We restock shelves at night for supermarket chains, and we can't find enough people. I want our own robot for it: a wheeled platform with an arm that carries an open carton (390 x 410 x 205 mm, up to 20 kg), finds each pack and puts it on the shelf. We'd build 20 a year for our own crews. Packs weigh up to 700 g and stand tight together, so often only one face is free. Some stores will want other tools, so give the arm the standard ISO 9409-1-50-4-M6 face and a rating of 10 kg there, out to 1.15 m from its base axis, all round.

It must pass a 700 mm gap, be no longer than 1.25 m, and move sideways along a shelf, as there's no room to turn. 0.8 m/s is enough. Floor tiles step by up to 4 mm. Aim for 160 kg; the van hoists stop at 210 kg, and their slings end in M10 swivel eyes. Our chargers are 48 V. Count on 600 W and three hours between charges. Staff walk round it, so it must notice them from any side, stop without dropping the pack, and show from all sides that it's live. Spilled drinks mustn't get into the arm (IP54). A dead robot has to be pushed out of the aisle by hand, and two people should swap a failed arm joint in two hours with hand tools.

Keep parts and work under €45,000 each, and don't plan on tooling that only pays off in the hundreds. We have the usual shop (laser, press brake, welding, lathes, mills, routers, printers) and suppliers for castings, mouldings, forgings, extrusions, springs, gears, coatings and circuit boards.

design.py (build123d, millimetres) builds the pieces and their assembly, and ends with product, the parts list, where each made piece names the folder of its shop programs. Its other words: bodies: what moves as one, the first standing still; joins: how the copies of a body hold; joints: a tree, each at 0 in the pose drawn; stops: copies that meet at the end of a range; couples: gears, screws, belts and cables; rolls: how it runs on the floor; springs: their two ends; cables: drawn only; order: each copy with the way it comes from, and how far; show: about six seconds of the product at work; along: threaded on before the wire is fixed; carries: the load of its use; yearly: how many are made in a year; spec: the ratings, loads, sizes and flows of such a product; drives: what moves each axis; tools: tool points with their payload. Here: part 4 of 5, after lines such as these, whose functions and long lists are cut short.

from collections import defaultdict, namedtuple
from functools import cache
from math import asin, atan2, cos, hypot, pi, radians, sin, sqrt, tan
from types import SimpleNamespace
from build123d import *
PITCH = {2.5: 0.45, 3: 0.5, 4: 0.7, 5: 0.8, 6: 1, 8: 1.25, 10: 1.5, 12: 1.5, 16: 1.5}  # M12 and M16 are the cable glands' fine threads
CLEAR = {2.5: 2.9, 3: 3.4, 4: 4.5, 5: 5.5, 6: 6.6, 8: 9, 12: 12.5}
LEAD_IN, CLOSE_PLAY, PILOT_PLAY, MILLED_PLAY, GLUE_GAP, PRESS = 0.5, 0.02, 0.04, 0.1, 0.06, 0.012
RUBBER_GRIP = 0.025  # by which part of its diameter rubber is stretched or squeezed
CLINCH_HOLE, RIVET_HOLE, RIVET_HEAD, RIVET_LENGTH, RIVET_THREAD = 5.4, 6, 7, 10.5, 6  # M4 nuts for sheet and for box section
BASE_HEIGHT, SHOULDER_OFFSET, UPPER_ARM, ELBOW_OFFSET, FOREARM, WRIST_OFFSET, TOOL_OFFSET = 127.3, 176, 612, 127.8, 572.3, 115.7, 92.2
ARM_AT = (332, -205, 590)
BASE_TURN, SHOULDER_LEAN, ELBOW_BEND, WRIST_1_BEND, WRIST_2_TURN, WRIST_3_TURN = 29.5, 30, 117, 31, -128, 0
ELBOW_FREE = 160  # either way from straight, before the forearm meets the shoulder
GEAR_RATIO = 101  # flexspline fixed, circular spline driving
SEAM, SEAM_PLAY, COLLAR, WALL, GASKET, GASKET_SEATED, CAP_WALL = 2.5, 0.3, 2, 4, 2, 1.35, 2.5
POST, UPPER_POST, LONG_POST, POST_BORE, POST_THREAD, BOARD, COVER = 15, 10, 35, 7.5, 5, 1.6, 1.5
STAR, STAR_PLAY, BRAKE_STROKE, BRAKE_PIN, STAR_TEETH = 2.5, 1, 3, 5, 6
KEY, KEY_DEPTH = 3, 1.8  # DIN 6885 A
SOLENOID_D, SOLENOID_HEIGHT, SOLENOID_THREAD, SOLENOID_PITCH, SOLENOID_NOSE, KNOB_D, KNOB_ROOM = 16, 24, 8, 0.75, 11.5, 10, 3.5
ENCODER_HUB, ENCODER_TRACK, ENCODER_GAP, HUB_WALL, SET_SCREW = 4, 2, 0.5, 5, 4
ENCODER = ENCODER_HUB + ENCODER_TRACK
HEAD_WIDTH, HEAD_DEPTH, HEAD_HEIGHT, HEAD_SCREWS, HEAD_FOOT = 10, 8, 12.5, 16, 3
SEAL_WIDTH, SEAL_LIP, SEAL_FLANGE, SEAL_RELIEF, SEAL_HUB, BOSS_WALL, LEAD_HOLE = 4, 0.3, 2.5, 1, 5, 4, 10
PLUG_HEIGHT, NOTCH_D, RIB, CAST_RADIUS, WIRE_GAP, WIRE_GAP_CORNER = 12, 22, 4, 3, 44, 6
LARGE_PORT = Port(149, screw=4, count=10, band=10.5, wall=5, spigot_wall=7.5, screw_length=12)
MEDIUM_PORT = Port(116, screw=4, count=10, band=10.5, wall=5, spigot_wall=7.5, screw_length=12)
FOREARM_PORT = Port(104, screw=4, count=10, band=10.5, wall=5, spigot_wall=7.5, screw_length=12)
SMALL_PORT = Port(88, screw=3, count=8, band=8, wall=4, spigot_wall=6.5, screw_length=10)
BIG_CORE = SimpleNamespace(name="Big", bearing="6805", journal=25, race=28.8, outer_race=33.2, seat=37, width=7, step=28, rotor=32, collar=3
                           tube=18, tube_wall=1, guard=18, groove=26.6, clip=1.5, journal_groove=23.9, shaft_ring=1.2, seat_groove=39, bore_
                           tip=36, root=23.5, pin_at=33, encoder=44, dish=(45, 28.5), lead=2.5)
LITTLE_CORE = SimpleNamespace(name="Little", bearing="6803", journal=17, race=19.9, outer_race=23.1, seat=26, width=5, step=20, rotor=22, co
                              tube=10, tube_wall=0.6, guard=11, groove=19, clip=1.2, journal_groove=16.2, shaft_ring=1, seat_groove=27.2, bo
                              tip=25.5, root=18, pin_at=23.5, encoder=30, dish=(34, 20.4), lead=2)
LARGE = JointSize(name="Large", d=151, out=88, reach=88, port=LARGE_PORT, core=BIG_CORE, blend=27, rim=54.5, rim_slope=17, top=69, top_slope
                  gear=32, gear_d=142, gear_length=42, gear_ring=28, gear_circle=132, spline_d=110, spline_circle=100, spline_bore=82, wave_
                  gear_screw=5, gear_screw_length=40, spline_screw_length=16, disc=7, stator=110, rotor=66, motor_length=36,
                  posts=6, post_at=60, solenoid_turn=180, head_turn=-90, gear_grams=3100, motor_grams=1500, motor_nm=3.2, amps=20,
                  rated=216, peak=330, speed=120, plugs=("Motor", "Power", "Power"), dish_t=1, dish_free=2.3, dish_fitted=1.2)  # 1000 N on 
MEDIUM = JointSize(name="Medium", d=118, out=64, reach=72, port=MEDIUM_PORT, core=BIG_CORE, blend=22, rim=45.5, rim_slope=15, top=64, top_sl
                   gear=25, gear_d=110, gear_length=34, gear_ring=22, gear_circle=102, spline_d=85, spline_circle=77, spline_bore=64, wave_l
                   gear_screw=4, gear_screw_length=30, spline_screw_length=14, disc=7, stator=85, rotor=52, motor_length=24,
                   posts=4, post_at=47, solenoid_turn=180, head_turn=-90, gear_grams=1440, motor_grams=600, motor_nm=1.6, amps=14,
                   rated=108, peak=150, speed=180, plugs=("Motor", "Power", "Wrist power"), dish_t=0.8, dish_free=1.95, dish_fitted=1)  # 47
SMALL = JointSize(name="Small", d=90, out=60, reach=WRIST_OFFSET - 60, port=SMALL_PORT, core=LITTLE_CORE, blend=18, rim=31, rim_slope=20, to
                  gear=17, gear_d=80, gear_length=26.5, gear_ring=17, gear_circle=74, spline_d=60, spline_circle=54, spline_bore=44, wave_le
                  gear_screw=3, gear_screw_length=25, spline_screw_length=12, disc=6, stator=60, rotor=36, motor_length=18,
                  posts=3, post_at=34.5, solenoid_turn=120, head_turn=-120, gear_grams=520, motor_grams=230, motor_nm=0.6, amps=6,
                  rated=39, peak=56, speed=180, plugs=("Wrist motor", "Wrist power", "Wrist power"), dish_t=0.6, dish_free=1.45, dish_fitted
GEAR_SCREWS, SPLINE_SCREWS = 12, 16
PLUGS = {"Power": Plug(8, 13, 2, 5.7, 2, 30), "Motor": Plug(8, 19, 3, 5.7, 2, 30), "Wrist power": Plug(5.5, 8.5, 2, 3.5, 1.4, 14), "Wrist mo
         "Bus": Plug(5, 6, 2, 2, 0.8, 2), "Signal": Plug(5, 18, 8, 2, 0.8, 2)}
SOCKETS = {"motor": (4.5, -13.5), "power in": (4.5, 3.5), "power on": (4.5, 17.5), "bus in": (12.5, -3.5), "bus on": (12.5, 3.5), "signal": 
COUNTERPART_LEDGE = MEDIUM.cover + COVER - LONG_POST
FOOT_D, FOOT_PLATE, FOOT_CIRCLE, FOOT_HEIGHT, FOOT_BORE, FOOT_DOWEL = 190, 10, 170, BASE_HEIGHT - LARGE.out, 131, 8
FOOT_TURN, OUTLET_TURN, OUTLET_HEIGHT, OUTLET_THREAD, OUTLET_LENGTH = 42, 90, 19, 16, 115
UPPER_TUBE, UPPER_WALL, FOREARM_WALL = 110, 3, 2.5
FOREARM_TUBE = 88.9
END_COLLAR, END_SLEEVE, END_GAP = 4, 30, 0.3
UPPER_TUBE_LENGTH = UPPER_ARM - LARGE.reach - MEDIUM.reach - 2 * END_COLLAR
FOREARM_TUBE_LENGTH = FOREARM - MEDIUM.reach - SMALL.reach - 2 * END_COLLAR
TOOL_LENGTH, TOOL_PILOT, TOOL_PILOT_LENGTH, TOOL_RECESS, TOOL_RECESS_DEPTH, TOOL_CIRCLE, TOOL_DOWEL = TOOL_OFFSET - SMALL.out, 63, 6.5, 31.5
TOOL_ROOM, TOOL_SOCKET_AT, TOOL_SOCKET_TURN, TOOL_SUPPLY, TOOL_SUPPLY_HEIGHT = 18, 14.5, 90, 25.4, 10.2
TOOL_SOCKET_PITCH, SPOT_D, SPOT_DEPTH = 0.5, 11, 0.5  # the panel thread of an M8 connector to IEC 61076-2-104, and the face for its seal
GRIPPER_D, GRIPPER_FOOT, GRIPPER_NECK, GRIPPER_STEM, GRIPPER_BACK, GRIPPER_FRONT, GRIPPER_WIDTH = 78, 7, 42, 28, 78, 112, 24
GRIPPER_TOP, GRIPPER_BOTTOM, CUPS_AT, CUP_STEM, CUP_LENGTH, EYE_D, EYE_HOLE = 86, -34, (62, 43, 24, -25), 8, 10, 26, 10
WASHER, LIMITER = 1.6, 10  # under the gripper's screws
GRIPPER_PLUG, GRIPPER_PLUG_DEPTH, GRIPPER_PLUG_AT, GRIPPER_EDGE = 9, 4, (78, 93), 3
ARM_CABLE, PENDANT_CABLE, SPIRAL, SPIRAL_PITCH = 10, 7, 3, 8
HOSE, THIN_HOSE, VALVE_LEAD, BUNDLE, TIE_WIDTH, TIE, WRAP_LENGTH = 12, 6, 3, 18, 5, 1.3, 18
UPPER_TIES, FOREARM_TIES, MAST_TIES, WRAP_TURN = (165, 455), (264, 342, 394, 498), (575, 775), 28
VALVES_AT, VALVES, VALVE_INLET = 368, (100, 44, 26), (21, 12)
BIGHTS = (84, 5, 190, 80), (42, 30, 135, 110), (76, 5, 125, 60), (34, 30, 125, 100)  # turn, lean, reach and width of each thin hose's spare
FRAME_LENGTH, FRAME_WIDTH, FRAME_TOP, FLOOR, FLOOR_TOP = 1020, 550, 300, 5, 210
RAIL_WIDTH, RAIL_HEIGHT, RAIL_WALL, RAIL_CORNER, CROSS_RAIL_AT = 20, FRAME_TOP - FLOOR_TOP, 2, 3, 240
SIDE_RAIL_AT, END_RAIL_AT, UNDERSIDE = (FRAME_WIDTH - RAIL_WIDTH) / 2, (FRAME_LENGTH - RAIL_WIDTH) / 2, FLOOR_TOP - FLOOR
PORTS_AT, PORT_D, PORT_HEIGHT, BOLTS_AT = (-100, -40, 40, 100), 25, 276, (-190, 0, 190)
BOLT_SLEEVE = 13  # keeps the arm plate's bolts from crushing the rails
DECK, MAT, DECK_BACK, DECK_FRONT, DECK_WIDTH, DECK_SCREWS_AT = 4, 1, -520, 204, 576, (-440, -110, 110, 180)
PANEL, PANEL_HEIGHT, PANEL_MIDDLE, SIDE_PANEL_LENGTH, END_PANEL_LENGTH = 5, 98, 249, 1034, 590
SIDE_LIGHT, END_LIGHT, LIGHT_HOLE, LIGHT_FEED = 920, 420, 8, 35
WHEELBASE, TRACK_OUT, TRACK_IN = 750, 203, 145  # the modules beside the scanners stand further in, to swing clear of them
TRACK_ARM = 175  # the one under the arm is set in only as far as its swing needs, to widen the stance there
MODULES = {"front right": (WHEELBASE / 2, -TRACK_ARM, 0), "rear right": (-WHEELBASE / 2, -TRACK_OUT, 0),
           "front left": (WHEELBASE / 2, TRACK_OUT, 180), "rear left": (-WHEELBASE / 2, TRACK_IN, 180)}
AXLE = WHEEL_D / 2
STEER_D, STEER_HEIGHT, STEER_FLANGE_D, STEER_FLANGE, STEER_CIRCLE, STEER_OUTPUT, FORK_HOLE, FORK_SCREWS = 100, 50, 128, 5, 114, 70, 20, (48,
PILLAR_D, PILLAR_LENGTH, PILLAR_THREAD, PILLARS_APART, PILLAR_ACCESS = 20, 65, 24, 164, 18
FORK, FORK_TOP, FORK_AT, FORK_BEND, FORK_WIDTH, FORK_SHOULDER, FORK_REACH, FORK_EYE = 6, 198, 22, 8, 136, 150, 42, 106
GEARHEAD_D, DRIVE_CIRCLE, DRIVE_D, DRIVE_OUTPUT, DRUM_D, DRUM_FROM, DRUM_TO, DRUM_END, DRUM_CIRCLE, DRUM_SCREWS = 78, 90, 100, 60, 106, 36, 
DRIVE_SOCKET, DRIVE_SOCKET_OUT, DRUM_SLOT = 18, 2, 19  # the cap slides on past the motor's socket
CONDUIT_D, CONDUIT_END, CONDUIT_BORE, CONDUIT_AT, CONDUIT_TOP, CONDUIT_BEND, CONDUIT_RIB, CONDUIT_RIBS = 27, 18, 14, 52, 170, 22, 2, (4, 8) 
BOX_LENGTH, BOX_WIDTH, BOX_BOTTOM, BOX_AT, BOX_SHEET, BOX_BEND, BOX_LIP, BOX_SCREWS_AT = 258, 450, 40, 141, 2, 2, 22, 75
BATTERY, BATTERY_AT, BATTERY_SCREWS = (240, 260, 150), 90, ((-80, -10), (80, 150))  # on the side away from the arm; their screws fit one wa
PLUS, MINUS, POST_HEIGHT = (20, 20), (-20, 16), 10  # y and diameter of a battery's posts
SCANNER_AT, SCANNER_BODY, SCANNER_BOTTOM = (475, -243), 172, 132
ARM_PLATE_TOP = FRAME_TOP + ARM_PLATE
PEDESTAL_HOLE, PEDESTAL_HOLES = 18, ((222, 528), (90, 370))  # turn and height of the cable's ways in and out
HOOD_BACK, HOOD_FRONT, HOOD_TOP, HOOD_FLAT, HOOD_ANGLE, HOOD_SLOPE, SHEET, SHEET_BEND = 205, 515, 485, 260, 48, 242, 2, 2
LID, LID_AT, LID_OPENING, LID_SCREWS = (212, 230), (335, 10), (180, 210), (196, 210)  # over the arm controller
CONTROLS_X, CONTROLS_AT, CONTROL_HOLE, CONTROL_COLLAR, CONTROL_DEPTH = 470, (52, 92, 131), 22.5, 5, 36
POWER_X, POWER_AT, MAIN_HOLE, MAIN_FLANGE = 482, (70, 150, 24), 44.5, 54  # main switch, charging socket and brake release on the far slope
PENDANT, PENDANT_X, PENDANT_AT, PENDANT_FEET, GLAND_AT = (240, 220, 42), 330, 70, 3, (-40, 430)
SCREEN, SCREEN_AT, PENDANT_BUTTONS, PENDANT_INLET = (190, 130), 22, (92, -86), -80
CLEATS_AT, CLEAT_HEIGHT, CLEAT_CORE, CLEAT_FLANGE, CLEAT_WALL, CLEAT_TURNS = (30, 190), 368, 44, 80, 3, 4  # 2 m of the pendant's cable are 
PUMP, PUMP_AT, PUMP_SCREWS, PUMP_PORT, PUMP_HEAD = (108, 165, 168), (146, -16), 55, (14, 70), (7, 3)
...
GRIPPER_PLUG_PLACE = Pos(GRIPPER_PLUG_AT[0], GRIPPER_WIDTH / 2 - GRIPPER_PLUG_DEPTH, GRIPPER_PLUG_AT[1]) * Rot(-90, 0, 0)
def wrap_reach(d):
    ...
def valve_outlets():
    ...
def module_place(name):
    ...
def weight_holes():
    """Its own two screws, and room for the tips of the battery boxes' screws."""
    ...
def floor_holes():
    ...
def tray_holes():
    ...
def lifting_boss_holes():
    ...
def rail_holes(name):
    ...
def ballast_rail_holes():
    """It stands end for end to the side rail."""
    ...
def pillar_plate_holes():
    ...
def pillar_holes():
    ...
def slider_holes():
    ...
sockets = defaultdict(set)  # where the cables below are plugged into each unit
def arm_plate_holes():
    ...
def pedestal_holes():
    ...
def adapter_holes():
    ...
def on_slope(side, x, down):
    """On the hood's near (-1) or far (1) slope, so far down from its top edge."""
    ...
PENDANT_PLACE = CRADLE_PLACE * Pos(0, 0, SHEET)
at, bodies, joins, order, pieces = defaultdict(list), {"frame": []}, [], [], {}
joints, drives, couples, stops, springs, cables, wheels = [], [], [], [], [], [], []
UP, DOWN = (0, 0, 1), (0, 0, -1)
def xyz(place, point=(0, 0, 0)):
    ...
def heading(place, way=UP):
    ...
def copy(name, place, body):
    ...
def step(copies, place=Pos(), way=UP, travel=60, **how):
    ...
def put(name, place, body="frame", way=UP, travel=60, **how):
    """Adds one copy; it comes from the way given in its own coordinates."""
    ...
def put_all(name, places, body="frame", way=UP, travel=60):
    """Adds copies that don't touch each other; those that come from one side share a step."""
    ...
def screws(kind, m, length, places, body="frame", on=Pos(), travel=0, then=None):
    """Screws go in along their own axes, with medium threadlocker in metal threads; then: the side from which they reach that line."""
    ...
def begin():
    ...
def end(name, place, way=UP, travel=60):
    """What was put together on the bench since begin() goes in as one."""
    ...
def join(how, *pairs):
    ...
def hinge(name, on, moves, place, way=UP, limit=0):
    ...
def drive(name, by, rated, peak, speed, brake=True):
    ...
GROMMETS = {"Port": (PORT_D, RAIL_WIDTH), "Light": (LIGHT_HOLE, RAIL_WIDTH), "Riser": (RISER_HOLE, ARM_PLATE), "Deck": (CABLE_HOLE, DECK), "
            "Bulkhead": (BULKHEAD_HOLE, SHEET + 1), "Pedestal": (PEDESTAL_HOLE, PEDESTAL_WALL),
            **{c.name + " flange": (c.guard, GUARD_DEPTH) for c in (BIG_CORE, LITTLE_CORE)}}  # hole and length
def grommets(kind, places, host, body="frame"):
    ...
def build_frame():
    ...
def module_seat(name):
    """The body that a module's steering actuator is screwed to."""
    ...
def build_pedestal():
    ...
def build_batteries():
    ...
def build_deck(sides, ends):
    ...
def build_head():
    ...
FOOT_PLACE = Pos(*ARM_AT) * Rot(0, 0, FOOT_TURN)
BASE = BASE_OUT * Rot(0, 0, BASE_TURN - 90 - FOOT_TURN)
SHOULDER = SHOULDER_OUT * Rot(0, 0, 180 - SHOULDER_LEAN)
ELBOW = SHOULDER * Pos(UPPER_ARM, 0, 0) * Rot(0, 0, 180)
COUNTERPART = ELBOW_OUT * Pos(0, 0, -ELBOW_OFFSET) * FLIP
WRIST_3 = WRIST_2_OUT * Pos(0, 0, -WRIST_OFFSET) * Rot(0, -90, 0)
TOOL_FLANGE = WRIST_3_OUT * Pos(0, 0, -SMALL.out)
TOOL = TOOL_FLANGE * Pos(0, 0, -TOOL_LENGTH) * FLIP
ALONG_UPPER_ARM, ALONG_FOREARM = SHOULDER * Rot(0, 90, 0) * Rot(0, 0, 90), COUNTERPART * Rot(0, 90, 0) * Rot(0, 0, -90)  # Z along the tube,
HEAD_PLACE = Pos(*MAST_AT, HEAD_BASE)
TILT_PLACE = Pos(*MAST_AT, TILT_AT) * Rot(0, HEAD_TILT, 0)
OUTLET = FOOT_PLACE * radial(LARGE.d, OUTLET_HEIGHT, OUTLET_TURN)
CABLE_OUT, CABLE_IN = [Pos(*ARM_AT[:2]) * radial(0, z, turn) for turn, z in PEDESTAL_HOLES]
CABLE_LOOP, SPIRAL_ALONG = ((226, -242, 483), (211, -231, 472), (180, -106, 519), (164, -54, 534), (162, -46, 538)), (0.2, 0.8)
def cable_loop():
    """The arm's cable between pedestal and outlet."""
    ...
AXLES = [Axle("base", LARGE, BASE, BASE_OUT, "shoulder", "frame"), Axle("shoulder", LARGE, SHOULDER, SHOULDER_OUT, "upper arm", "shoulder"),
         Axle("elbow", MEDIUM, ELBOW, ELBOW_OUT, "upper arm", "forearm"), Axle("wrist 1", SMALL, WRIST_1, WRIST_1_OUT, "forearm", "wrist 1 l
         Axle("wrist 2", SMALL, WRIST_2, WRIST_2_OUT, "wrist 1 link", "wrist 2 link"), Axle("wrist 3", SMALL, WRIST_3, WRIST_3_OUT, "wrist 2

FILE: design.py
def close_cap(j, place, body):
    gasket, cap = put(j.name + " gasket", place * rim_plane(j, GASKET_SEATED - GASKET).location, body), put(j.name + " cap", place, body)
    join("glue", (gasket, cap))
    for post, _, length, seat in cap_screws(j):
        screws("Cap", 3, length, [post * Pos(0, 0, seat)], body, place, travel=55)


def build_joint(axle):
    """One joint on the bench. A housing that lies outward of its output is itself the link that moves."""
    name, j, place, out, case, output = axle
    c, rotor, pin, up = j.core, name + " rotor", name + " brake pin", lambda z: place * Pos(0, 0, z)
    bearing = lambda z, outer: [copy(c.name + " bearing inner ring", up(z), rotor), copy(c.name + " bearing outer ring", up(z), outer)]
    begin()
    housing, stator = put(j.name + " housing", place, case), put(j.name + " stator", place, case, DOWN, 100)
    begin()
    plate, seal = put(j.name + " seal plate", place, case), put(c.name + " shaft seal", up(j.gear_top - SEAL_HUB + 1), case, DOWN, 10)
    end(name + " seal plate", place, DOWN)
    gear = [copy(j.name + " reducer case", place, case), copy(j.name + " reducer output", out, output), copy(j.name + " wave generator", place, rotor)]
    step(gear, place, DOWN)
    screws("Cap", j.gear_screw, j.gear_screw_length, from_below(circle_of(j.gear_circle, GEAR_SCREWS, j.gear_top - j.gear_ring)), case, place, travel=65)
    begin()
    shaft, magnets = put(j.name + " motor shaft", place, rotor), put(j.name + " rotor", place, rotor, travel=70)
    put(c.name + " key", place * key_place(j), rotor, travel=10)
    star = put(c.name + " brake star", place * Rot(0, 0, j.solenoid_turn) * Pos(0, 0, j.star), name + " brake star", travel=40)
    spring = put(j.name + " disc spring", up(j.star + STAR), rotor, travel=40)
    clip = put(c.name + " snap ring", up(j.clip), rotor, travel=40)
    begin()  # the rear bearing is locked in the carrier, and then pressed on the shaft by its inner ring
    carrier = put(j.name + " carrier", place, case)
    step(rear := bearing(j.rear, case), place, DOWN, 20)
    bore_ring = put(c.name + " bore ring", up(j.rear - c.bore_ring), case, DOWN, 15)
    end(name + " carrier", place, travel=40)
    rear_ring = put(c.name + " shaft ring", up(j.rear + c.width), rotor, travel=20)
    end(name + " motor shaft", place, travel=170)  # a mandrel in its bore guides it before the magnets reach the iron; it is turned until the key finds its way
    put_all("Standoff", [place * p for p in post_places(j, j.carrier_top)], case, travel=80)
    front_ring = put(c.name + " shaft ring", up(j.wave - c.shaft_ring), rotor, DOWN, 20)
    begin()  # the front bearing is pressed in by its outer ring, and the tube bonded in a jig that centres it
    flange = put(j.name + " output flange", out, output)
    step(front := bearing(j.front, output), place, travel=15)
    tube = put(j.name + " wire tube", out, output, travel=25)
    grommets(c.name + " flange", [up(j.face - j.disc) * FLIP], flange, output)
    end(name + " output flange", place, DOWN, 150)
    screws("Cap", j.gear_screw, j.spline_screw_length, from_below(circle_of(j.spline_circle, SPLINE_SCREWS, j.face - j.disc)), output, out, travel=30)
    put(j.name + " slide ring", out * Pos(0, 0, -j.out), output, DOWN, 20)
    for k, (kind, seat, body) in enumerate((("motor", up(j.encoders[0]), rotor), ("output", up(j.encoders[1] + ENCODER) * FLIP, output))):  # the key reaches both screws through the port
        put(f"{c.name} {kind} encoder ring", seat, body, DOWN if k else UP, 80)
        put("Set screw", seat * encoder_screw(encoder_bores(c)[k]) * Pos(0, 0, SET_SCREW - HUB_WALL - CLOSE_PLAY / 2), body, travel=8)
    put("Read head", place * read_head_place(j), case, travel=80)
    screws("Cap", 2.5, 8, read_head_screws(HEAD_FOOT), case, place * read_head_place(j))
    brake = [copy("Solenoid", place * solenoid_place(j), case), copy(c.name + " brake pin", place * solenoid_place(j), pin)]
    step(brake, place, travel=80)
    board = put(j.name + " driver board", up(j.board), case)
    join("solder", *[(put(plug_kind(j, socket) + " plug", place * plug_place(j, socket), case), board) for socket in SOCKETS])  # only its socket is soldered; the plug pulls off
    put_all("Upper standoff", [place * p for p in post_places(j, j.board + BOARD)], case)
    begin()
    cover, guide = put(j.name + " cover plate", up(j.cover), case), put(c.name + " tube guide", up(j.cover), case, DOWN, 10)
    end(name + " cover plate", place)  # it finds its place on the tube before the cap's screws clamp it
    join("glue", (stator, housing), (magnets, shaft), (tube, flange))
    join("press", (seal, plate), (rear[0], shaft), (front[1], flange), (guide, cover))
    join("snap", (clip, shaft), (rear_ring, shaft), (front_ring, shaft), (bore_ring, carrier))
    outward = axle in AXLES[:2]
    hinge(name, *((output, case) if outward else (case, output)), up(j.face + j.gear_length / 2), UP if outward else DOWN, limit=360)
    if name == "elbow":
        joints[-1]["range"] = [-ELBOW_FREE - ELBOW_BEND, ELBOW_FREE - ELBOW_BEND]  # the joint alone turns 360 each way
    hinge(rotor, case, rotor, up(j.rear + c.width / 2))
    hinge(name + " brake slip", rotor, name + " brake star", up(j.star + STAR / 2))
    joints[-1]["holds_by"] = [spring, star]
    couples.append({"follows": rotor, "drive": name, "ratio": -GEAR_RATIO, "between": [gear[2], gear[not outward]], "unit": True})
    joints.append({"name": name + " brake", "type": "slide", "on": case, "moves": pin, "at": xyz(place * solenoid_place(j)), "axis": heading(place, DOWN), "range": [0, BRAKE_STROKE]})
    drive(name, [stator, magnets], j.rated, j.peak, j.speed)
    drive(name + " brake", brake, 4, 8, 200, brake=False)
    if outward:
        end(name + " joint", place, travel=25)
    else:
        end(name + " joint", place, (-1, 0, 0), 25)


PORT_NAMES = {LARGE_PORT: "Large", MEDIUM_PORT: "Medium", FOREARM_PORT: "Forearm", SMALL_PORT: "Small"}


def couple(port, face, body):
    screws("Sunk", port.screw, port.screw_length, coupling_places(port, port.neck), body, face)
    put(PORT_NAMES[port] + " flat ring", face * Pos(0, 0, -port.band), body, in_place="wound")  # a closed band, stretched over the neck


def build_tube(name, near, far, start, length, body):
    """Both ends are bonded in, in a jig that sets length and twist."""
    begin()
    first, tube = put(near, start, body), put(name, start * Pos(0, 0, END_COLLAR), body)
    join("glue", (first, tube), (put(far, start * Pos(0, 0, length + 2 * END_COLLAR) * FLIP, body, DOWN), tube))
    end(name.lower(), start, travel=25)
    return tube


def tie_on(name, tube, places, body, wrapped):
    for place in places:
        if place in wrapped:
            join("glue", (put(name + " wrap", place, body, (1, 0, 0), 20), tube))
        join("tie", (put(name + " tie", place * Rot(0, 0, 60 * (place in wrapped)), body, in_place="tied"), tube))

def build_arm():
    put("Foot", FOOT_PLACE)
    screws("Cap", 8, 25, foot_bolts(FOOT_PLATE), on=FOOT_PLACE)
    put("Base outlet", OUTLET, travel=15)
    build_joint(AXLES[0])
    couple(LARGE_PORT, FOOT_PLACE * Pos(0, 0, FOOT_HEIGHT), "frame")
    build_joint(AXLES[1])
    couple(LARGE_PORT, BASE * port_face(LARGE), "shoulder")
    upper = build_tube("Upper arm tube", "Shoulder tube end", "Elbow tube end", SHOULDER * port_face(LARGE), UPPER_TUBE_LENGTH, "upper arm")
    couple(LARGE_PORT, SHOULDER * port_face(LARGE), "upper arm")
    build_joint(AXLES[2])
    couple(MEDIUM_PORT, ELBOW * port_face(MEDIUM), "upper arm")
    begin()
    put("Elbow counterpart", COUNTERPART, "forearm")
    put_all("Long standoff", [COUNTERPART * p for p in post_places(MEDIUM, COUNTERPART_LEDGE)], "forearm")
    end("elbow counterpart", COUNTERPART, travel=25)
    couple(MEDIUM_PORT, COUNTERPART * COUNTERPART_FACE, "forearm")
    fore = build_tube("Forearm tube", "Forearm tube end", "Wrist tube end", COUNTERPART * port_face(MEDIUM), FOREARM_TUBE_LENGTH, "forearm")
    couple(FOREARM_PORT, COUNTERPART * port_face(MEDIUM), "forearm")
    for axle in AXLES[3:]:
        build_joint(axle)
        couple(SMALL_PORT, axle.housing * port_face(SMALL), axle.housing_body)
    begin()
    flange = put("Tool flange", TOOL_FLANGE, "tool")
    join("glue", (put("Tool supply", TOOL_FLANGE * Pos(0, 0, -TOOL_ROOM), "tool", travel=25), flange))
    put("Tool socket", TOOL_FLANGE * TOOL_SOCKET_PLACE, "tool", travel=15)
    end("tool flange", TOOL_FLANGE, DOWN, 25)
    couple(SMALL_PORT, TOOL_FLANGE, "tool")
    for size, place, body in [(axle.size, axle.housing, axle.housing_body) for axle in AXLES] + [(MEDIUM, COUNTERPART, "forearm")]:  # once all leads are plugged in
        close_cap(size, place, body)
    join("press", (put("Tool dowel", TOOL_FLANGE * TOOL_DOWEL_PLACE * Pos(0, 0, -7), "tool", travel=15), flange))
    gripper = put("Gripper", TOOL, "tool", travel=20)
    put_all("Limiter", [TOOL * p for p in circle_of(TOOL_CIRCLE, 4)], "tool", travel=50)
    for seat in circle_of(TOOL_CIRCLE, 4, GRIPPER_FOOT):
        put("Washer", TOOL * seat, "tool", path=[heading(TOOL, (0, 0, 40)), heading(TOOL, (0, 3 * seat.position.Y, 0))])
    screws("Cap", 6, 16, circle_of(TOOL_CIRCLE, 4, GRIPPER_FOOT + WASHER), "tool", TOOL, travel=50)
    cups = put_all("Suction cup", [TOOL * Pos(x, 0, GRIPPER_FRONT) for x in CUPS_AT], "tool", travel=15)
    fittings = put_all("Hose fitting", [TOOL * Pos(x, 0, GRIPPER_BACK) * FLIP for x in CUPS_AT], "tool", travel=11)
    join("press", *[(one, gripper) for one in cups + [put("Gripper plug", TOOL * GRIPPER_PLUG_PLACE, "tool", travel=10)]])
    join("glue", *[(fitting, gripper) for fitting in fittings])
    valves = put("Valve block", ALONG_FOREARM * Pos(0, 0, VALVES_AT), "forearm", (1, 0, 0), 20)
    join("glue", (valves, fore))
    tie_on("Upper arm", upper, ON_UPPER_ARM, "upper arm", ON_UPPER_ARM)
    tie_on("Forearm", fore, ON_FOREARM, "forearm", ON_FOREARM[::3])
    join("glue", (put("Wrist wrap", WRIST_WRAP, "wrist 2 link", (1, 0, 0), 20), "Small housing-3"), (put("Wrist wrap", TOOL_WRAP, "tool", (1, 0, 0), 20), flange))


WRIST_WRAP, TOOL_WRAP = WRIST_3 * Rot(0, 0, 200) * Pos(0, 0, -38), TOOL_FLANGE * Rot(0, 0, -38) * Pos(0, 0, -16)
ON_UPPER_ARM = [ALONG_UPPER_ARM * Pos(0, 0, z) * Rot(0, 0, turn) for z, turn in zip(UPPER_TIES, (4, WRAP_TURN))]
ON_FOREARM = [ALONG_FOREARM * Pos(0, 0, z) for z in FOREARM_TIES]
ON_MAST = [Pos(*MAST_AT, z) * Rot(0, 0, -90) for z in MAST_TIES]
MAST_SADDLE = ON_MAST[0] * Rot(0, 0, 180)  # takes the pull off the head's cables
rails = build_frame()
build_pedestal()
build_batteries()
mast_tube = build_deck(*rails)
build_head()
join("glue", (put("Cable saddle", MAST_SADDLE, way=(1, 0, 0), travel=20), mast_tube))
tie_on("Mast", mast_tube, ON_MAST, "frame", ON_MAST[:1])
build_arm()


# ================================================================ cables and hoses
def through(body, point, way):
    return [body, [round(v, 2) for v in point], [round(v, 4) for v in way.normalized()]]


def on(body, place, *points):
    return [(body, (place * Pos(*p)).position) for p in points]


def fixed(*points):
    return on("frame", Pos(), *points)


def bent(d, corners):
    """Straight runs from corner to corner, with bends of a little over three diameters."""
    ways = [(b[1] - a[1]).normalized() for a, b in zip(corners, corners[1:])]
    points = [through(*corners[0], ways[0])]
    for (body, corner), before, after in zip(corners[1:], ways, ways[1:]):
        back = 3.1 * d * tan(radians(before.get_angle(after)) / 2)
        for point, way in ((corner - before * back, before), (corner + after * back, after)):
            if (point - Vector(points[-1][1])).dot(way) > 0.8:
                points.append(through(body, point, way))
    if (corners[-1][1] - Vector(points[-1][1])).length > 0.8:
        points.append(through(*corners[-1], ways[-1]))
    return points


def hanging(points, start, finish):
    """A free curve through the points; it runs straight through a saddle or into a fitting."""
    runs = [b[1] - a[1] for a, b in zip(points, points[1:])]
    ways = [run.normalized() * (50 if run.length < WRAP_LENGTH + 7 else 1) for run in runs]
    return [through(*p, way) for p, way in zip(points, [Vector(start), *(a + b for a, b in zip(ways, ways[1:])), Vector(finish)])]


def cable(d, colour, points):
    cables.append({"d": d, "finish": colour + " plastic", "through": points})


def lead(d, colour, *corners):
    cable(d, colour, bent(d, [c for part in corners for c in part]))


def from_unit(name, dx, dy, copy=0, lane=0):
    """Up from a socket in a unit's top to the height at which cables cross the frame."""
    (_, _, high), spots, z = UNITS[name]
    way = -1 if copy > 1 else 1  # the rear wheel drivers are turned end for end
    x, y = spots[copy][0] + way * dx, spots[copy][1] + way * dy
    sockets[name].add((dx, dy))
    return fixed((x, y, z + high + UNIT_PLUG), (x, y, PORT_HEIGHT + lane))


def to_unit(*socket, **more):
    return from_unit(*socket, **more)[::-1]


def across(side, y, lane=0):
    """Outward through a cross rail."""
    return fixed(*[(side * (CROSS_RAIL_AT + dx), y, PORT_HEIGHT + lane) for dx in (-30, 30)])


def to_control(side, down, x, y, lane=0):
    """Up through the arm plate to the back of a control in the hood."""
    back = on_slope(side, x + (POWER_X - CONTROLS_X) * (side > 0), down) * Pos(0, 0, -CONTROL_DEPTH)
    return fixed((x, y, PORT_HEIGHT + lane), (x, y, xyz(back, (0, 0, -34))[2] - 14)) + on("frame", back, (0, 0, -26), (0, 0, 0))


def to_arm_controller(dx, dy, z, lane=0):
    x, y = RISER_HOLES[-1]
    return fixed((x + dx, y + dy, PORT_HEIGHT + lane), (x + dx, y + dy, z), (x + dx, ARM_CONTROLLER_SIDE, z))


def terminal(side, post, lane=0):
    return fixed((side * BOX_AT, post[0], BOX_BOTTOM + BOX_SHEET + BATTERY[2] + POST_HEIGHT), (side * BOX_AT, post[0], PORT_HEIGHT + lane))


ARM_CONTROLLER_SIDE = LID_AT[1] - UNITS["Arm controller"][0][1] / 2
DRIVER_PINS, BROWN = {"bus": -24, "stop": -12, "plus": 0, "minus": 12, "release": 24}, "#7a4a21"  # a wheel driver has each twice, to chain the next one


def wire_platform():
    main, charge, release = POWER_AT
    lead(MAIN_LEAD, "black", terminal(-1, PLUS, 14), terminal(1, MINUS, 14)[::-1])
    lead(MAIN_LEAD, "red", terminal(1, PLUS, 12), to_unit("Fuse block", 25, 15, lane=12))
    lead(MAIN_LEAD, "red", from_unit("Fuse block", 40, 15, lane=-3), across(1, 44.5, -3), to_control(1, main, CONTROLS_X + 5, 65, -3))
    lead(MAIN_LEAD, "red", from_unit("Fuse block", 40, -15, lane=-3), across(1, 35.5, -3), to_control(1, main, CONTROLS_X - 5, 55, -3))
    lead(MAIN_LEAD, "red", from_unit("Fuse block", 10, -15), to_unit("Contactor", -15, 20))
    lead(MAIN_LEAD, "red", from_unit("Contactor", 22, -20), to_unit("Branch fuses", -25, -5))
    lead(MAIN_LEAD, "black", terminal(-1, MINUS), to_unit("Minus bar", -45, 0))
    lead(LIGHT_LEAD, "red", from_unit("Fuse block", -40, 15), to_unit("Converter", 65, -35))
    lead(LIGHT_LEAD, "black", from_unit("Minus bar", -27, 0), to_unit("Converter", 50, -35))
    lead(BRANCH_LEAD, "red", from_unit("Branch fuses", 20, -11), across(1, -94.5), to_arm_controller(3, 5, 345))
    lead(BRANCH_LEAD, "black", from_unit("Minus bar", 27, 0), fixed((125, -105, PORT_HEIGHT)), across(1, -100), to_arm_controller(-3, 5, 345))
    lead(LIGHT_LEAD, "red", from_unit("Fuse block", 0, 15), to_unit("Charge relay", -5, -12))
    lead(LIGHT_LEAD, "black", from_unit("Minus bar", 9, 0, lane=-8), to_unit("Charge relay", -20, -12, lane=-8))
    for k, (d, colour, y, lane) in enumerate(((LIGHT_LEAD, "red", 95, 4), (LIGHT_LEAD, "black", 95, -1), (3, "yellow", 100, 7))):
        round_mast = fixed((198 + 3 * k, 170 + 5 * k, PORT_HEIGHT + lane))
        lead(d, colour, from_unit("Charge relay", 20, 12 * k - 12, lane=lane), round_mast, across(1, y, lane), to_control(1, charge, CONTROLS_X - 6 + 6 * k, 130, lane))
    lead(3, "yellow", from_unit("Charge relay", -20, 12, lane=18), to_unit("Safety controller", -35, 30, lane=18))
    lead(3, BROWN, from_unit("Fuse block", -40, -15, lane=6), to_unit("Reserve battery", 55, 12, lane=6))
    lead(3, "black", from_unit("Minus bar", -36, 0), to_unit("Reserve battery", 55, -12))
    lead(3, BROWN, from_unit("Reserve battery", 55, 0, lane=7), across(1, 44, 7), to_control(1, release, CONTROLS_X - 3, 68, 7))
    lead(3, "yellow", from_unit("Safety controller", 35, 30, lane=7), fixed((204, 20, PORT_HEIGHT + 7)), across(1, 40, 7), to_control(1, release, CONTROLS_X - 7, 63, 7))
    lead(3, BROWN, from_unit("Wheel driver", 25, DRIVER_PINS["release"], 1), to_control(1, release, CONTROLS_X + 7, 54))
    lead(3, BROWN, from_unit("Wheel driver", -25, DRIVER_PINS["release"], 0, 7), across(1, 36, 7)[::-1], across(-1, 36, 7), to_unit("Wheel driver", -25, DRIVER_PINS["release"], 2, 7))
    lead(3, "black", from_unit("Computer", -35, 60, lane=3), fixed((*ANTENNA_AT, PORT_HEIGHT + 3), (*ANTENNA_AT, FRAME_TOP + DECK - ANTENNA_STUD)))
    lead(4, "grey", from_unit("Converter", -20, -35, lane=-8), across(1, -97, -8), to_arm_controller(0, -9, 394, -8))
    lead(4, "grey", from_unit("Converter", 40, 15, lane=-6), to_unit("Contactor", -22, 0, lane=-6))
    lead(4, "green", from_unit("Computer", 85, 50, lane=5), across(1, -105, 5), to_arm_controller(8, -4, 370, 5))
    lead(3, "yellow", from_unit("Safety controller", 50, 30, lane=-6), across(1, -104, -6), to_arm_controller(-8, -5, 385, -6))
    lead(3, "yellow", from_unit("Safety controller", -50, 30), to_unit("Contactor", 0, -22))
    for k, down in enumerate(CONTROLS_AT):
        lead(3, "yellow", from_unit("Safety controller", 20 * k - 20, 30, lane=6), across(1, -44 + 4 * k, 6), to_control(-1, down, CONTROLS_X - 5 + 5 * k, -60, 6))
    lead(4, "grey", from_unit("Converter", 0, -35, lane=8), to_unit("Computer", -10, 60, lane=8))
    lead(4, "grey", from_unit("Converter", 20, -35, lane=12), to_unit("Safety controller", -50, 0, lane=12))
    lead(4, "green", from_unit("Computer", 85, -20), to_unit("Safety controller", -50, -20))
    for side, first in ((1, 0), (-1, 2)):
        for pin, d, colour, source, y, lane in (("plus", BRANCH_LEAD, "red", ("Branch fuses", side * 10, 14), -43, -4), ("minus", BRANCH_LEAD, "black", ("Minus bar", 18 + side * 27, 0), -37, -4),
                                                ("bus", 3, "violet", ("Computer", side * 60, 60), -47, 1), ("stop", 3, "yellow", ("Safety controller", side * 20, 5), -33, 1)):
            lead(d, colour, from_unit(*source, lane=lane), across(side, y, lane), to_unit("Wheel driver", -25, DRIVER_PINS[pin], first, lane))
        for y, d, colour in zip(DRIVER_PINS.values(), (3, 3, BRANCH_LEAD, BRANCH_LEAD, 3), ("violet", "yellow", "red", "black", BROWN)):
            lead(d, colour, from_unit("Wheel driver", 25, y, first, -16), to_unit("Wheel driver", -25, y, first + 1, -16))
        x, y = side * SCANNER_AT[0], side * SCANNER_AT[1]
        round_module = fixed((WHEELBASE / 2 - 45, -TRACK_ARM - 30, PORT_HEIGHT + 7)) if side > 0 else []
        lead(4, "yellow", from_unit("Safety controller", side * 50, 10, lane=7), across(side, -side * 98, 7), round_module, fixed((x, y, PORT_HEIGHT + 7), (x, y, UNDERSIDE)))
        x, y, port = side * (SIDE_LIGHT / 2 - LIGHT_FEED), side * (END_LIGHT / 2 - LIGHT_FEED), side * 103
        way = fixed((60, 190, PORT_HEIGHT), (204, 190, PORT_HEIGHT), (210, port, PORT_HEIGHT), (270, port, PORT_HEIGHT)) if side > 0 else across(side, port)
        to_side = fixed((x, side * 225, PORT_HEIGHT), (x, side * 225, PANEL_MIDDLE), (x, side * FRAME_WIDTH / 2, PANEL_MIDDLE))
        to_end = fixed((side * 465, y, PORT_HEIGHT), (side * 465, y, PANEL_MIDDLE), (side * FRAME_LENGTH / 2, y, PANEL_MIDDLE))
        for socket, level, to_strip in ((0, 0, to_side), (15, -2, to_end)):
            for colour, lane in (("red", 0.8), ("black", -0.8)):
                over = [(body, p + (0, 0, level)) for body, p in way]
                lead(1.5, colour, [(body, p + (lane, lane, 0)) for body, p in from_unit("Converter", side * 60, socket) + over + to_strip])
    for name, driver in zip(MODULES, (0, 2, 1, 3)):
        place, fork, (x, y, _), top = module_place(name), name + " fork", MODULES[name], FLOOR_TOP + STEER_HEIGHT
        for k, (d, dx, lane) in enumerate(((STEER_LEAD, -38, 8), (FEEDBACK_LEAD, -30, 16), (WHEEL_LEAD, -4, 8), (FEEDBACK_LEAD, 4, 16))):  # the last two to the slip ring
            lead(d, "orange", from_unit("Wheel driver", 14 * k - 21, 50, driver, lane), on(module_seat(name), Pos(x + dx, y), (0, 0, PORT_HEIGHT + lane), (0, 0, top)))
        for d, dx in ((WHEEL_LEAD, -2.5), (FEEDBACK_LEAD, 3.5)):
            way = (0, FORK_TOP), (0, CONDUIT_TOP), (-CONDUIT_AT, CONDUIT_TOP), (-CONDUIT_AT, AXLE + DRUM_D / 2 + DRIVE_SOCKET_OUT)
            cable(d, "orange", bent(WHEEL_LEAD, on(fork, place, *[(dx, *p) for p in way])))
    x, y = CABLE_HOLE_AT
    lead(4, "grey", from_unit("Converter", 60, -15), fixed((x, y - 7, PORT_HEIGHT), (x, y - 7, 340), (x, PUMP_AT[1] + PUMP[1] / 2, 340)))


def wire_pendant():
    """Out of the gland, round both cleats, and up to the pendant."""
    x, (y, z), r, turns = HOOD_FRONT + SHEET, GLAND_AT, (CLEAT_CORE + PENDANT_CABLE) / 2 + 0.2, []
    for k in range(6 * CLEAT_TURNS):  # three points round each cleat, the far one first
        half, along = divmod(k, 3)
        turn = radians(180 * half + 90 * along)
        turns.append(through("frame", (x + PENDANT_CABLE * (0.6 + k / 8), CLEATS_AT[1 - half % 2] + r * sin(turn), CLEAT_HEIGHT + r * cos(turn)), Vector(0, cos(turn), -sin(turn))))
    first, last = [fixed(p[1]) for p in (turns[0], turns[-1])]
    out = hanging(fixed((x + 20, y, z), (x + 48, y + 34, z + 18), (x + 22, y + 100, z + 50), (x + 6, y + 170, z - 5)) + first, (1, 0, 0), (0, 1, 0))
    up = hanging(last + fixed((x + 30, 110, z - 10), (x + 22, 150, z + 40)) + on("frame", PENDANT_PLACE, (PENDANT[0] / 2 + 40, PENDANT_INLET, 22), (PENDANT[0] / 2, PENDANT_INLET, 22)), (0, 1, 0), (-1, 0, 0))
    cable(PENDANT_CABLE, "black", bent(PENDANT_CABLE, fixed((400, y, ARM_PLATE_TOP + 90), (400, y, z), (x + 20, y, z)))[:-1] + out + turns[1:-1] + up)


def service_loop(side):
    """Out behind the mast and back along its flank: the slack that the head's pan and tilt take up"""
    return on("frame", Pos(*MAST_AT), *[(side * x, y, z) for x, y, z in SERVICE_LOOP])


def wire_head():
    hole, tilt = lambda dx, dy, z: (CABLE_HOLE_AT[0] + dx, CABLE_HOLE_AT[1] + dy, z), lambda *p: on("cameras", TILT_PLACE, *p)
    for d, colour, socket, dx, dy, lane, behind, loop, last in (
            (6, "#7ac943", ("Computer", 0, 60), 5, 5, (3.5, 0), (172, 164), fixed((174, 180, 770), (178, 194, 880)) + tilt((24, 64, 50), (58, 52, 66), (78, 26, 50), (82, -2, 26), (72, -30, 32), (62, -38, 58), (46, -38, 86), (5, -38, 94),
                                                                                               (-70, -30, 98), (-122, -8, 128), (-108, 0, 176), (-49, 0, 191)), (1, 0, 0)),
            (4, "white", ("Computer", 25, 60), 7, -2, (-1, -5), (182, 159), service_loop(1) + fixed((196, 120, 790), (212, 84, 860)) + tilt((62, -58, 45), (84, -50, 98), (84, -36, 126), (60, -25, 128)), (-0.7, 0.7, 0)),
            (4, "grey", ("Converter", 40, -15), -5, 5, (-1, 5), (140, 160), service_loop(-1) + fixed((122, 112, 770), (98, 92, 842)) + tilt((-58, -56, 15), (-66, -52, 70), (-52, -40, 108)), (0.3, 0.3, 1)),
            (4, "black", ("Contactor", 15, 20), -6, -2, (-4, 0), (150, 165), fixed((150, 172, 770), (157, 180, 824)) + on("frame", HEAD_PLACE, (0, MAST_CAP_D / 2, 9)), None),
            (3, "black", ("Computer", 42, 60), 0, 1, (3.5, 5.2), (160, 168), fixed((160, 172, 770), (165, 177, 826)) + on("frame", HEAD_PLACE * Rot(0, 0, -12), (0, MAST_CAP_D / 2, 9)), None)):
        below = bent(d, from_unit(*socket) + fixed(hole(dx, dy, PORT_HEIGHT), hole(dx, dy, 320)))[:-1]
        above = fixed(hole(dx, dy, 320), (126 + dx, 156 + dy, 420)) + in_wrap("frame", MAST_SADDLE, MAST_D, lane) + fixed((*behind, 680)) + loop
        cable(d, colour, below + hanging(above, UP, heading(TILT_PLACE, last) if last else (0, -1, 0)))


Strand = namedtuple("Strand", "plug pin d colour lane")  # the bus is a twisted pair
ARM_HARNESS = [Strand("power", 1, 3, "red", 2.8), Strand("power", 0, 3, "black", -0.3), Strand("bus", 0, 2, "white", -2.9)]
WRIST_HARNESS = [Strand("power", 1, 2, "red", 2.1), Strand("power", 0, 2, "black", 0), Strand("bus", 0, 2, "white", -2.1)]


def plug_top(j, socket, pin):
    return *plug_pins(j, socket)[pin], j.board + BOARD + PLUG_HEIGHT


def axis_way(axle, wire, way):
    """From the board over the cover plate and down the wire tube; the wires twist in the tube."""
    (x, y, z), d, lane = plug_top(axle.size, f"{wire.plug} {way}", wire.pin), wire.d, wire.lane
    return on(axle.housing_body, axle.housing, (x, y, z), (x, y, z + 3.2 * d), (0, lane, z + 3.2 * d)) + on(axle.output_body, axle.housing, (0, lane, axle.size.face - axle.size.disc))


def port_way(axle, wire, way):
    """From the board down past its flat and out through the side port."""
    j, (x, y, z), d, lane = axle.size, plug_top(axle.size, f"{wire.plug} {way}", wire.pin), wire.d, wire.lane
    down = j.room / 2 - 2.5
    return on(axle.housing_body, axle.housing, (x, y, z), (x, y, z + 3.2 * d), (down, 1.2 * lane, z + 3.2 * d), (down, 1.2 * lane, 0), (j.reach, 1.2 * lane, 0))


def signal_ways(j):
    """Under the board, from the read head and from the solenoid to the notch."""
    r, up = j.core.encoder / 2 + 6, POST / 2
    low = j.carrier_top + up
    return ([xyz(read_head_place(j), (0, HEAD_WIDTH / 2, up)), (0.85 * r, -0.9 * r, low), (j.flat - 1, 0, low), (j.flat + 5, 10, low)],
            [xyz(solenoid_place(j), (0, -SOLENOID_D / 2, up)), (-0.7 * r if j.solenoid_turn > 150 else 4, r, low), (0.8 * r, r, low), (j.flat + 5, 17, low)])


def wire_joint(axle):
    j, local = axle.size, lambda *p: on(axle.housing_body, axle.housing, *p)
    d, up = j.core.lead, heading(axle.housing)
    for k in range(3):  # out of the winding's flank, through the housing's wall, and up outside it, clear of the brake star
        (x, y, z), lane, low, rise = plug_top(j, "motor", k), (k - 1) * (d + 0.1), j.motor_top - 1.25, j.stator / 2 + 5.2 + d / 2
        out = x + 6.5 * d
        cable(d, "blue", bent(d, local((j.stator / 2 - 3, lane, low), (rise, lane, low), (rise, lane, j.ledge)))
              + [through(*local((out, y, z - 6))[0], Vector(up))] + bent(d, local((out, y, z - 6), (out, y, z + 3.2 * d), (x, y, z + 3.2 * d), (x, y, z)))[1:])
    for colour, pin, way in zip(("grey", "black"), (2, 6), signal_ways(j)):
        x, y, z = plug_top(j, "signal", pin)
        lead(1.5, colour, local(*way, (*way[-1][:2], z + 6), (x, y, z + 6), (x, y, z)))


def spiral_wrap():
    """Wound round the lower part of the cable's loop; its flat strip is drawn round"""
    loop, (start, finish), side = cable_loop(), SPIRAL_ALONG, Vector(UP)
    count, r = 4 * round(loop.length * (finish - start) / SPIRAL_PITCH), (ARM_CABLE + SPIRAL) / 2
    for k in range(count + 1):
        along = start + (finish - start) * k / count
        way = loop % along
        side = way.cross(side).cross(way).normalized()
        out = side.rotate(Axis((0, 0, 0), way), 90 * k)
        yield through("frame", loop @ along + out * r, way.cross(out) * 2 * pi * r + way * SPIRAL_PITCH)


def wire_arm():
    base, shoulder, elbow, *wrists = AXLES
    inside = fixed((ARM_AT[0], ARM_CONTROLLER_SIDE, PEDESTAL_HOLES[1][1])) + on("frame", CABLE_IN, (0, 0, 0)) + on("frame", CABLE_OUT, (0, 0, 0), (0, 0, 58))
    loop = [through("frame", cable_loop() @ (k / 16), cable_loop() % (k / 16)) for k in range(17)]
    cable(ARM_CABLE, "#c4c6cc", bent(ARM_CABLE, inside)[:-1] + loop + [through("frame", xyz(OUTLET, (0, 0, -8)), Vector(heading(OUTLET, DOWN)))])
    cable(SPIRAL, "black", list(spiral_wrap()))
    for w in ARM_HARNESS:
        lead(w.d, w.colour, axis_way(base, w, "in"), on("frame", BASE, (0, w.lane, OUTLET_HEIGHT - BASE_HEIGHT)), on("frame", OUTLET, (0, w.lane, -8)))
        lead(w.d, w.colour, port_way(base, w, "on")[:-1], axis_way(shoulder, w, "in")[::-1])
        lead(w.d, w.colour, port_way(shoulder, w, "on"), port_way(elbow, w, "in")[::-1])
    for w in WRIST_HARNESS:
        lead(w.d, w.colour, axis_way(elbow, w, "on"), on("forearm", ELBOW, (0, w.lane, -ELBOW_OFFSET)), port_way(wrists[0], w, "in")[::-1])
        for inner, outer in zip(wrists, wrists[1:]):
            lead(w.d, w.colour, axis_way(inner, w, "on"), port_way(outer, w, "in")[-2::-1])
        lead(w.d, w.colour, axis_way(wrists[2], w, "on"), on("tool", TOOL_FLANGE, (0, w.lane, TOOL_SUPPLY_HEIGHT - TOOL_ROOM)))
        lead(w.d, w.colour, on("tool", TOOL_FLANGE * TOOL_SOCKET_PLACE, (0, w.lane, SPOT_DEPTH + (TOOL_SUPPLY - SMALL.d) / 2), (0, w.lane, -8)))
    for axle in AXLES:
        wire_joint(axle)

def in_wrap(body, place, d, offset=(0, 0), way=1):
    return on(body, place, *[(wrap_reach(d) + offset[0], offset[1], way * z) for z in span(WRAP_LENGTH + 4)])


def beside(points, side, gap):
    """The way of a lead that is taped along a hose."""
    for body, point, way in points:
        side = Vector(way).cross(Vector(side)).cross(Vector(way)).normalized()
        yield through(body, Vector(point) + side * gap, Vector(way))


def bight(outlet, lane, turn, lean, reach, width):
    """From a valve's outlet out in a loop, and back into the forearm's last saddle."""
    start, finish = Pos(0, 0, VALVES_AT) * outlet, Pos(wrap_reach(FOREARM_TUBE) + lane[0], lane[1], FOREARM_TIES[3] - WRAP_LENGTH / 2 - 2)
    head = Pos((start.position + finish.position) / 2) * Rot(0, 0, -turn) * Rot(0, -lean, 0) * Pos(reach, 0, 0)
    r, (x, y, ahead) = 3.1 * THIN_HOSE, (head * Pos(0, 0, width / 2)).position - finish.position
    aside = hypot(x, y) - r
    last = pi / 2 + atan2(ahead, aside) + asin(r / hypot(ahead, aside))  # this bend ends before the saddle, so the hose runs in straight
    out, back = r * tan(radians(54 - lean / 2)) + 1, r * tan(last / 2)
    return bent(THIN_HOSE, on("forearm", ALONG_FOREARM * start, (0, 0, 0), (0, 0, out)) + on("forearm", ALONG_FOREARM * head, *[(0, 0, z) for z in span(width)])
                + on("forearm", ALONG_FOREARM * finish, (0, 0, -back), (0, 0, 0)))


def lay_hoses():
    """They run outside the arm and slide in their saddles. The three wrist joints share each thin hose's slack, which is kept in a bight behind the valves.
    While the hoses are fitted, the controller keeps the base within 220 and each wrist joint within 150 degrees of the pose as drawn."""
    port = (PUMP_AT[0] + PUMP_PORT[0], PUMP_AT[1] + PUMP_PORT[1], FRAME_TOP + DECK + PUMP[2] + 6)
    to_arm = fixed(port) + in_wrap("frame", ON_MAST[0], MAST_D) + fixed((150, 86, 690), (130, 56, 776), (146, -30, 800), (212, -150, 796), (312, -262, 812), (394, -322, 846))
    over_elbow = on("upper arm", ELBOW, (70, -70, 12), (0, -78, -10), (-64, -56, -54)) + on("forearm", ELBOW, (-81, 14, -96)) + on("forearm", ALONG_FOREARM, (65, 0, 150))
    hose = hanging(to_arm + [p for place in ON_UPPER_ARM for p in in_wrap("upper arm", place, UPPER_TUBE)] + over_elbow + in_wrap("forearm", ON_FOREARM[0], FOREARM_TUBE)
                   + on("forearm", ALONG_FOREARM, ((FOREARM_TUBE + VALVES[2]) / 2, 0, VALVES_AT - VALVES[0] / 2 - VALVE_INLET[1])), UP, heading(ALONG_FOREARM))
    cable(HOSE, "#1e90dc", hose)
    x, y = CABLE_HOLE_AT[0], CABLE_HOLE_AT[1] + 9
    to_hose = bent(VALVE_LEAD, from_unit("Computer", 75, 35, lane=-6) + fixed((x, y, PORT_HEIGHT - 6), (x, y, 400), (144, 88, 500)))
    cable(VALVE_LEAD, "#1e90dc", to_hose + list(beside(hose[1:], (-1, 0, 0), (HOSE + VALVE_LEAD) / 2)))
    for k, (outlet, cup, lane) in enumerate(zip(valve_outlets(), CUPS_AT, ((-3, -3), (-3, 3), (3, -3), (3, 3)))):
        shift = Pos(3 * k - 4, -2 * k, 0)
        start = in_wrap("forearm", ON_FOREARM[3], FOREARM_TUBE, lane)
        start += on("forearm", shift, (920, 54, 828), (913, 8, 833), (889, -48, 812)) + on("wrist 1 link", shift, (883, -102, 752))
        if k == 0:
            wrist = on("wrist 2 link", Pos(), (912, -122, 704), (958, -112, 696)) + in_wrap("tool", TOOL_WRAP, SMALL.d, way=-1)
        else:
            wrist = on("wrist 2 link", shift, (888, -122, 668), (916, -98, 600)) + in_wrap("wrist 2 link", WRIST_WRAP, SMALL.d, lane, -1)
            wrist += on("tool", TOOL, (-62, 16, -4), (-44, 8, 28)) if cup < 0 else on("tool", TOOL, (-52, 18 + 4 * k, -6), (-12, 44 + 4 * k, 14), (cup - 6, 18, 24))
        to_cup = hanging(start + wrist + on("tool", TOOL, (cup, 0, GRIPPER_BACK - 20), (cup, 0, GRIPPER_BACK - 7)), heading(ALONG_FOREARM), heading(TOOL))
        cable(THIN_HOSE, "#c9cfe0", bight(outlet, lane, *BIGHTS[k])[:-1] + to_cup)


wire_platform()
wire_pendant()
wire_head()
wire_arm()
lay_hoses()


# ================================================================ the parts list
ALUMINIUM, SHEET_ALUMINIUM, STEEL = "aluminium 6061-T6", "aluminium 5052-H32", "mild steel S235"
GREY, BLUE, BLACK, CREAM, LIME = "#8b8b8a paint", "#b7d6ec plastic", "black paint", "#e9e8d8 paint", "#dcef4a plastic"


def threads(bores):
    return [{"male": False, "d": b.tap, "pitch": b.pitch, "from": xyz(b.place), "to": xyz(b.place, (0, 0, -b.depth))} for b in bores if b.tap]


def male(d, length, fine=0):
    return [{"male": True, "d": d, "pitch": fine or PITCH[d], "from": [0, 0, 0], "to": [0, 0, -length]}]


def made(name, material, finish, bores=(), **more):
    pieces[name] = {"folder": name.lower().replace(" ", "_"), "material": material, "finish": finish, **({"threads": threads(bores)} if threads(bores) else {}), **more}


def bought(name, what, finish, material, grams, **more):
    pieces[name] = {"bought": what, "finish": finish, "material": material, "grams": grams, **more}


for j in (LARGE, MEDIUM, SMALL):
    made(j.name + " housing", "aluminium A356", GREY, housing_holes(j))
    made(j.name + " cap", "resin", BLUE)
    made(j.name + " gasket", "foam", "black rubber")  # closed-cell EPDM
    made(j.name + " output flange", ALUMINIUM, "aluminium", output_flange_holes(j))
    made(j.name + " wire tube", "stainless steel 304", "stainless steel")
    made(j.name + " seal plate", ALUMINIUM, "aluminium")
    made(j.name + " motor shaft", "stainless steel 303", "stainless steel")
    made(j.name + " carrier", ALUMINIUM, "aluminium", carrier_holes(j))
    made(j.name + " driver board", "FR4", "green plastic")
    made(j.name + " cover plate", SHEET_ALUMINIUM, "aluminium")
    made(j.name + " slide ring", "PTFE", "white plastic")
    reducer = f"strain wave reducer, hat type with sealed crossed-roller output bearing and Oldham coupling, size {j.gear}, 100:1"
    bought(j.name + " reducer case", reducer, "blackened steel", "steel", round(0.45 * j.gear_grams))
    bought(j.name + " reducer output", reducer, "steel", "steel", round(0.42 * j.gear_grams), threads=threads(spline_holes(j)))
    bought(j.name + " wave generator", reducer, "steel", "steel", round(0.13 * j.gear_grams))
    motor = f"frameless brushless motor {j.stator} mm, 48 V, {j.motor_nm} Nm rated, {1.5 * j.motor_nm:.1f} Nm peak at {j.amps} A rms"
    bought(j.name + " stator", motor, "copper", "steel", round(0.72 * j.motor_grams))
    bought(j.name + " rotor", motor, "blackened steel", "steel", round(0.28 * j.motor_grams))
    (d, bore), t = j.core.dish, j.dish_t
    bought(j.name + " disc spring", f"disc spring for slip clutches {d} x {bore} x {t}, {j.dish_free} free, {j.dish_fitted} fitted", "blackened steel", "spring steel", round(0.0062 * (d**2 - bore**2) * t, 1))
SOLENOID = f"pull solenoid {SOLENOID_D} x {SOLENOID_HEIGHT}, 48 V, 24 W to pull in and 1.5 W to hold, with hardened pin, knob and return spring"
for c in (BIG_CORE, LITTLE_CORE):
    made(c.name + " brake star", "wear steel 450 HB", "steel")
    pieces[c.name + " bearing inner ring"] = pieces[c.name + " bearing outer ring"] = {"bought": "BEARING " + c.bearing}  # sealed on both sides
    bought(c.name + " shaft seal", f"radial shaft seal {c.step} x {c.seal} x {SEAL_WIDTH}", "black rubber", "rubber NBR", c.seal // 12)
    made(c.name + " tube guide", "acetal (POM)", "white plastic")
    bought(c.name + " key", f"parallel key DIN 6885 A {KEY} x {KEY} x {c.key}", "steel", "steel", round(0.065 * c.key, 1))
    bought(c.name + " shaft ring", f"lugless retaining ring {c.journal} x {c.shaft_ring} for a DIN 471 groove", "steel", "spring steel", round(0.05 * c.journal * c.shaft_ring, 1), flexible=True)
    bought(c.name + " bore ring", f"lugless retaining ring {c.seat} x {c.bore_ring} for a DIN 472 groove", "steel", "spring steel", round(0.06 * c.seat * c.bore_ring, 1), flexible=True)
    bought(c.name + " snap ring", f"circlip DIN 471 {c.step}", "blackened steel", "spring steel", round(0.058 * c.step * c.clip, 1), flexible=True)
    for kind, what, bore in zip(("motor", "output"), ("magnetic", "magnetic absolute"), encoder_bores(c)):
        bought(f"{c.name} {kind} encoder ring", f"{what} encoder ring {c.encoder} x {round(bore)} on a set-screw hub", "dark grey plastic", "steel", c.encoder // 2, threads=threads(encoder_holes(bore)))
    bought(c.name + " brake pin", SOLENOID, "steel", "steel", 10)
pieces["Set screw"] = {"bought": f"ISO4026 M2.5x{SET_SCREW}"}
bought("Solenoid", SOLENOID, "zinc steel", "steel", 30, threads=male(SOLENOID_THREAD, 7, SOLENOID_PITCH))
bought("Read head", "safety encoder read head 5 V, 19 bit: two independent two-track sensors, each with its own SSI line at 3.3 V levels", "#5a4034 plastic", "plastic", 4)
for name, plug in PLUGS.items():
    colour = "green" if name == "Bus" else "#e8dcb4" if plug.poles == 3 else "white"
    bought(name + " plug", f"keyed plug and board socket, {plug.poles}-pole {plug.pitch} mm {plug.rating} A", colour + " plastic", "plastic", round(0.03 * plug.wide * plug.long, 1))
for name, length, stud in (("Standoff", POST, 12), ("Upper standoff", UPPER_POST, 6), ("Long standoff", LONG_POST, 6)):
    bought(name, f"hexagon standoff M3 x {length}, stud {stud}", "nickel", "brass", length // 5, threads=male(3, stud) + threads(tapped([Pos(0, 0, length)], 3, POST_BORE)))
for port, name in PORT_NAMES.items():
    bought(name + " flat ring", f"flat rubber band {round(port.neck * (1 - 2 * RUBBER_GRIP))} x {port.band} x 1.5, drawn stretched", "black rubber", "rubber NBR", port.d // 17)
for name in TUBE_ENDS:
    made(name, ALUMINIUM, "aluminium", tube_end_holes(name))
made("Elbow counterpart", "aluminium A356", GREY, counterpart_holes())
made("Foot", ALUMINIUM, "aluminium", foot_holes())
made("Upper arm tube", ALUMINIUM, "aluminium")
made("Forearm tube", ALUMINIUM, "aluminium")
made("Tool flange", ALUMINIUM, "aluminium", tool_flange_holes())
made("Gripper", "resin", "white plastic")
pieces.update({"Foot dowel": {"bought": "ISO2338 8x18"}, "Tool dowel": {"bought": "ISO2338 6x12"}, "Plate dowel": {"bought": "ISO2338 6x12"}, "Clinch nut": {"bought": "CLINCH M4"}, "Washer": {"bought": "ISO7089 M6"}})
bought("Rivet nut", "rivet nut M4 with small sunk head", "zinc steel", "steel", 1.2, threads=threads(tapped([Pos(0, 0, RIVET_THREAD - RIVET_LENGTH)], 4, RIVET_THREAD)))
bought("Bolt sleeve", f"steel spacer sleeve {BOLT_SLEEVE} x {CLEAR[8]} x {RAIL_HEIGHT}", "zinc steel", "steel", 49)
bought("Limiter", f"steel spacer sleeve {LIMITER} x 6.3 x {GRIPPER_FOOT}", "zinc steel", "steel", 1)
for name, (hole, length) in GROMMETS.items():
    bought(name + " grommet", f"rubber sleeve grommet {hole} x {length:g}", "black rubber", "rubber EPDM", round(hole * (length + 3) / 190, 1))
bought("Tool supply", "potted DC-DC converter 48 V to 24 V 15 W with RS-485 repeater", "black plastic", "plastic", 17)
bought("Tool socket", "panel socket M8, 8-pin, 24 V, with sealing ring", "nickel", "brass", 6, threads=male(8, 8, TOOL_SOCKET_PITCH))
bought("Base outlet", "hybrid connector 30 A with M16 neck, hood and gland for 10 mm cable", "#e4e2dc plastic", "plastic", 60, threads=male(OUTLET_THREAD, 8))
bought("Gripper plug", f"rubber blanking plug {GRIPPER_PLUG}", "#1f4a38 rubber", "rubber NBR", 0.4)
bought("Cable gland", "cable gland M12 for 3 to 7 mm cable", "black plastic", "plastic", 6, threads=male(12, 8))
bought("Antenna", "stub antenna 2.4 and 5 GHz with M12 stud, seal and coaxial lead", "black plastic", "plastic", 30, threads=male(12, ANTENNA_STUD))
bought("Gland nut", "lock nut M12 x 1.5 for cable glands", "black plastic", "plastic", 0.6, threads=threads(tapped([Pos(0, 0, 4)], 12, 4)))
bought("Suction cup", "bellows suction cup 18 mm with plug-in stem", "#1f4a38 rubber", "rubber NBR", 3)
bought("Hose fitting", "push-in fitting for 6 mm hose, with plain 8 mm stem", "nickel", "brass", 8)
bought("Valve block", "vacuum valve block, four latching 3/2 valves 24 V 4 W with check valves and CAN node", "#cfd68a plastic", "aluminium", 260)
for name in ("Upper arm", "Forearm", "Mast"):
    bought(name + " tie", "cable tie 4.8 mm", "black plastic", "PA6", 2, flexible=True)
for name in ("Upper arm", "Forearm", "Mast", "Wrist"):
    bought(name + " wrap", "self-adhesive hose saddle 18 mm", LIME, "PA6", 2)
bought("Cable saddle", "self-adhesive cable saddle 18 mm", "black plastic", "PA6", 2)

made("Floor plate", STEEL, BLACK, floor_holes())
for name in ("Side rail", "End rail", "Cross rail"):
    made(name, STEEL, BLACK, rail_holes(name))
made("Ballast rail", STEEL, BLACK, ballast_rail_holes())
made("Lifting boss", STEEL, BLACK, lifting_boss_holes())
made("Counterweight", STEEL, BLACK, weight_holes())
made("Driver tray", SHEET_ALUMINIUM, BLACK, tray_holes())
made("Pillar plate", STEEL, "zinc steel", pillar_plate_holes())
made("Slider", ALUMINIUM, "aluminium", slider_holes())
made("Pillar bush", "phosphor bronze", "bronze")
made("Wheel spring", "spring steel", "blackened steel")
made("Spring cap", STEEL, "zinc steel")
bought("Pillar", f"hardened, ground and chromed linear shaft {PILLAR_D} h6 x {PILLAR_LENGTH}, tapped M8 at both ends", "chrome", "steel", 140, threads=threads(pillar_holes()))
made("Deck", SHEET_ALUMINIUM, "aluminium")
made("Mast plate", SHEET_ALUMINIUM, BLACK)
made("Mat", "rubber EPDM", "#1d1d1f rubber")
made("Side panel", "acrylic", "#e2daf6 plastic")
made("End panel", "acrylic", "#e2daf6 plastic")
made("Fork", "structural steel S355", CREAM)
made("Drum cap", ALUMINIUM, "aluminium")
made("Battery box", SHEET_ALUMINIUM, BLACK)
made("Strap", STEEL, BLACK)
made("Arm plate", ALUMINIUM, "aluminium", arm_plate_holes())
made("Pedestal", ALUMINIUM, "aluminium", pedestal_holes())
made("Adapter", ALUMINIUM, "aluminium", adapter_holes())
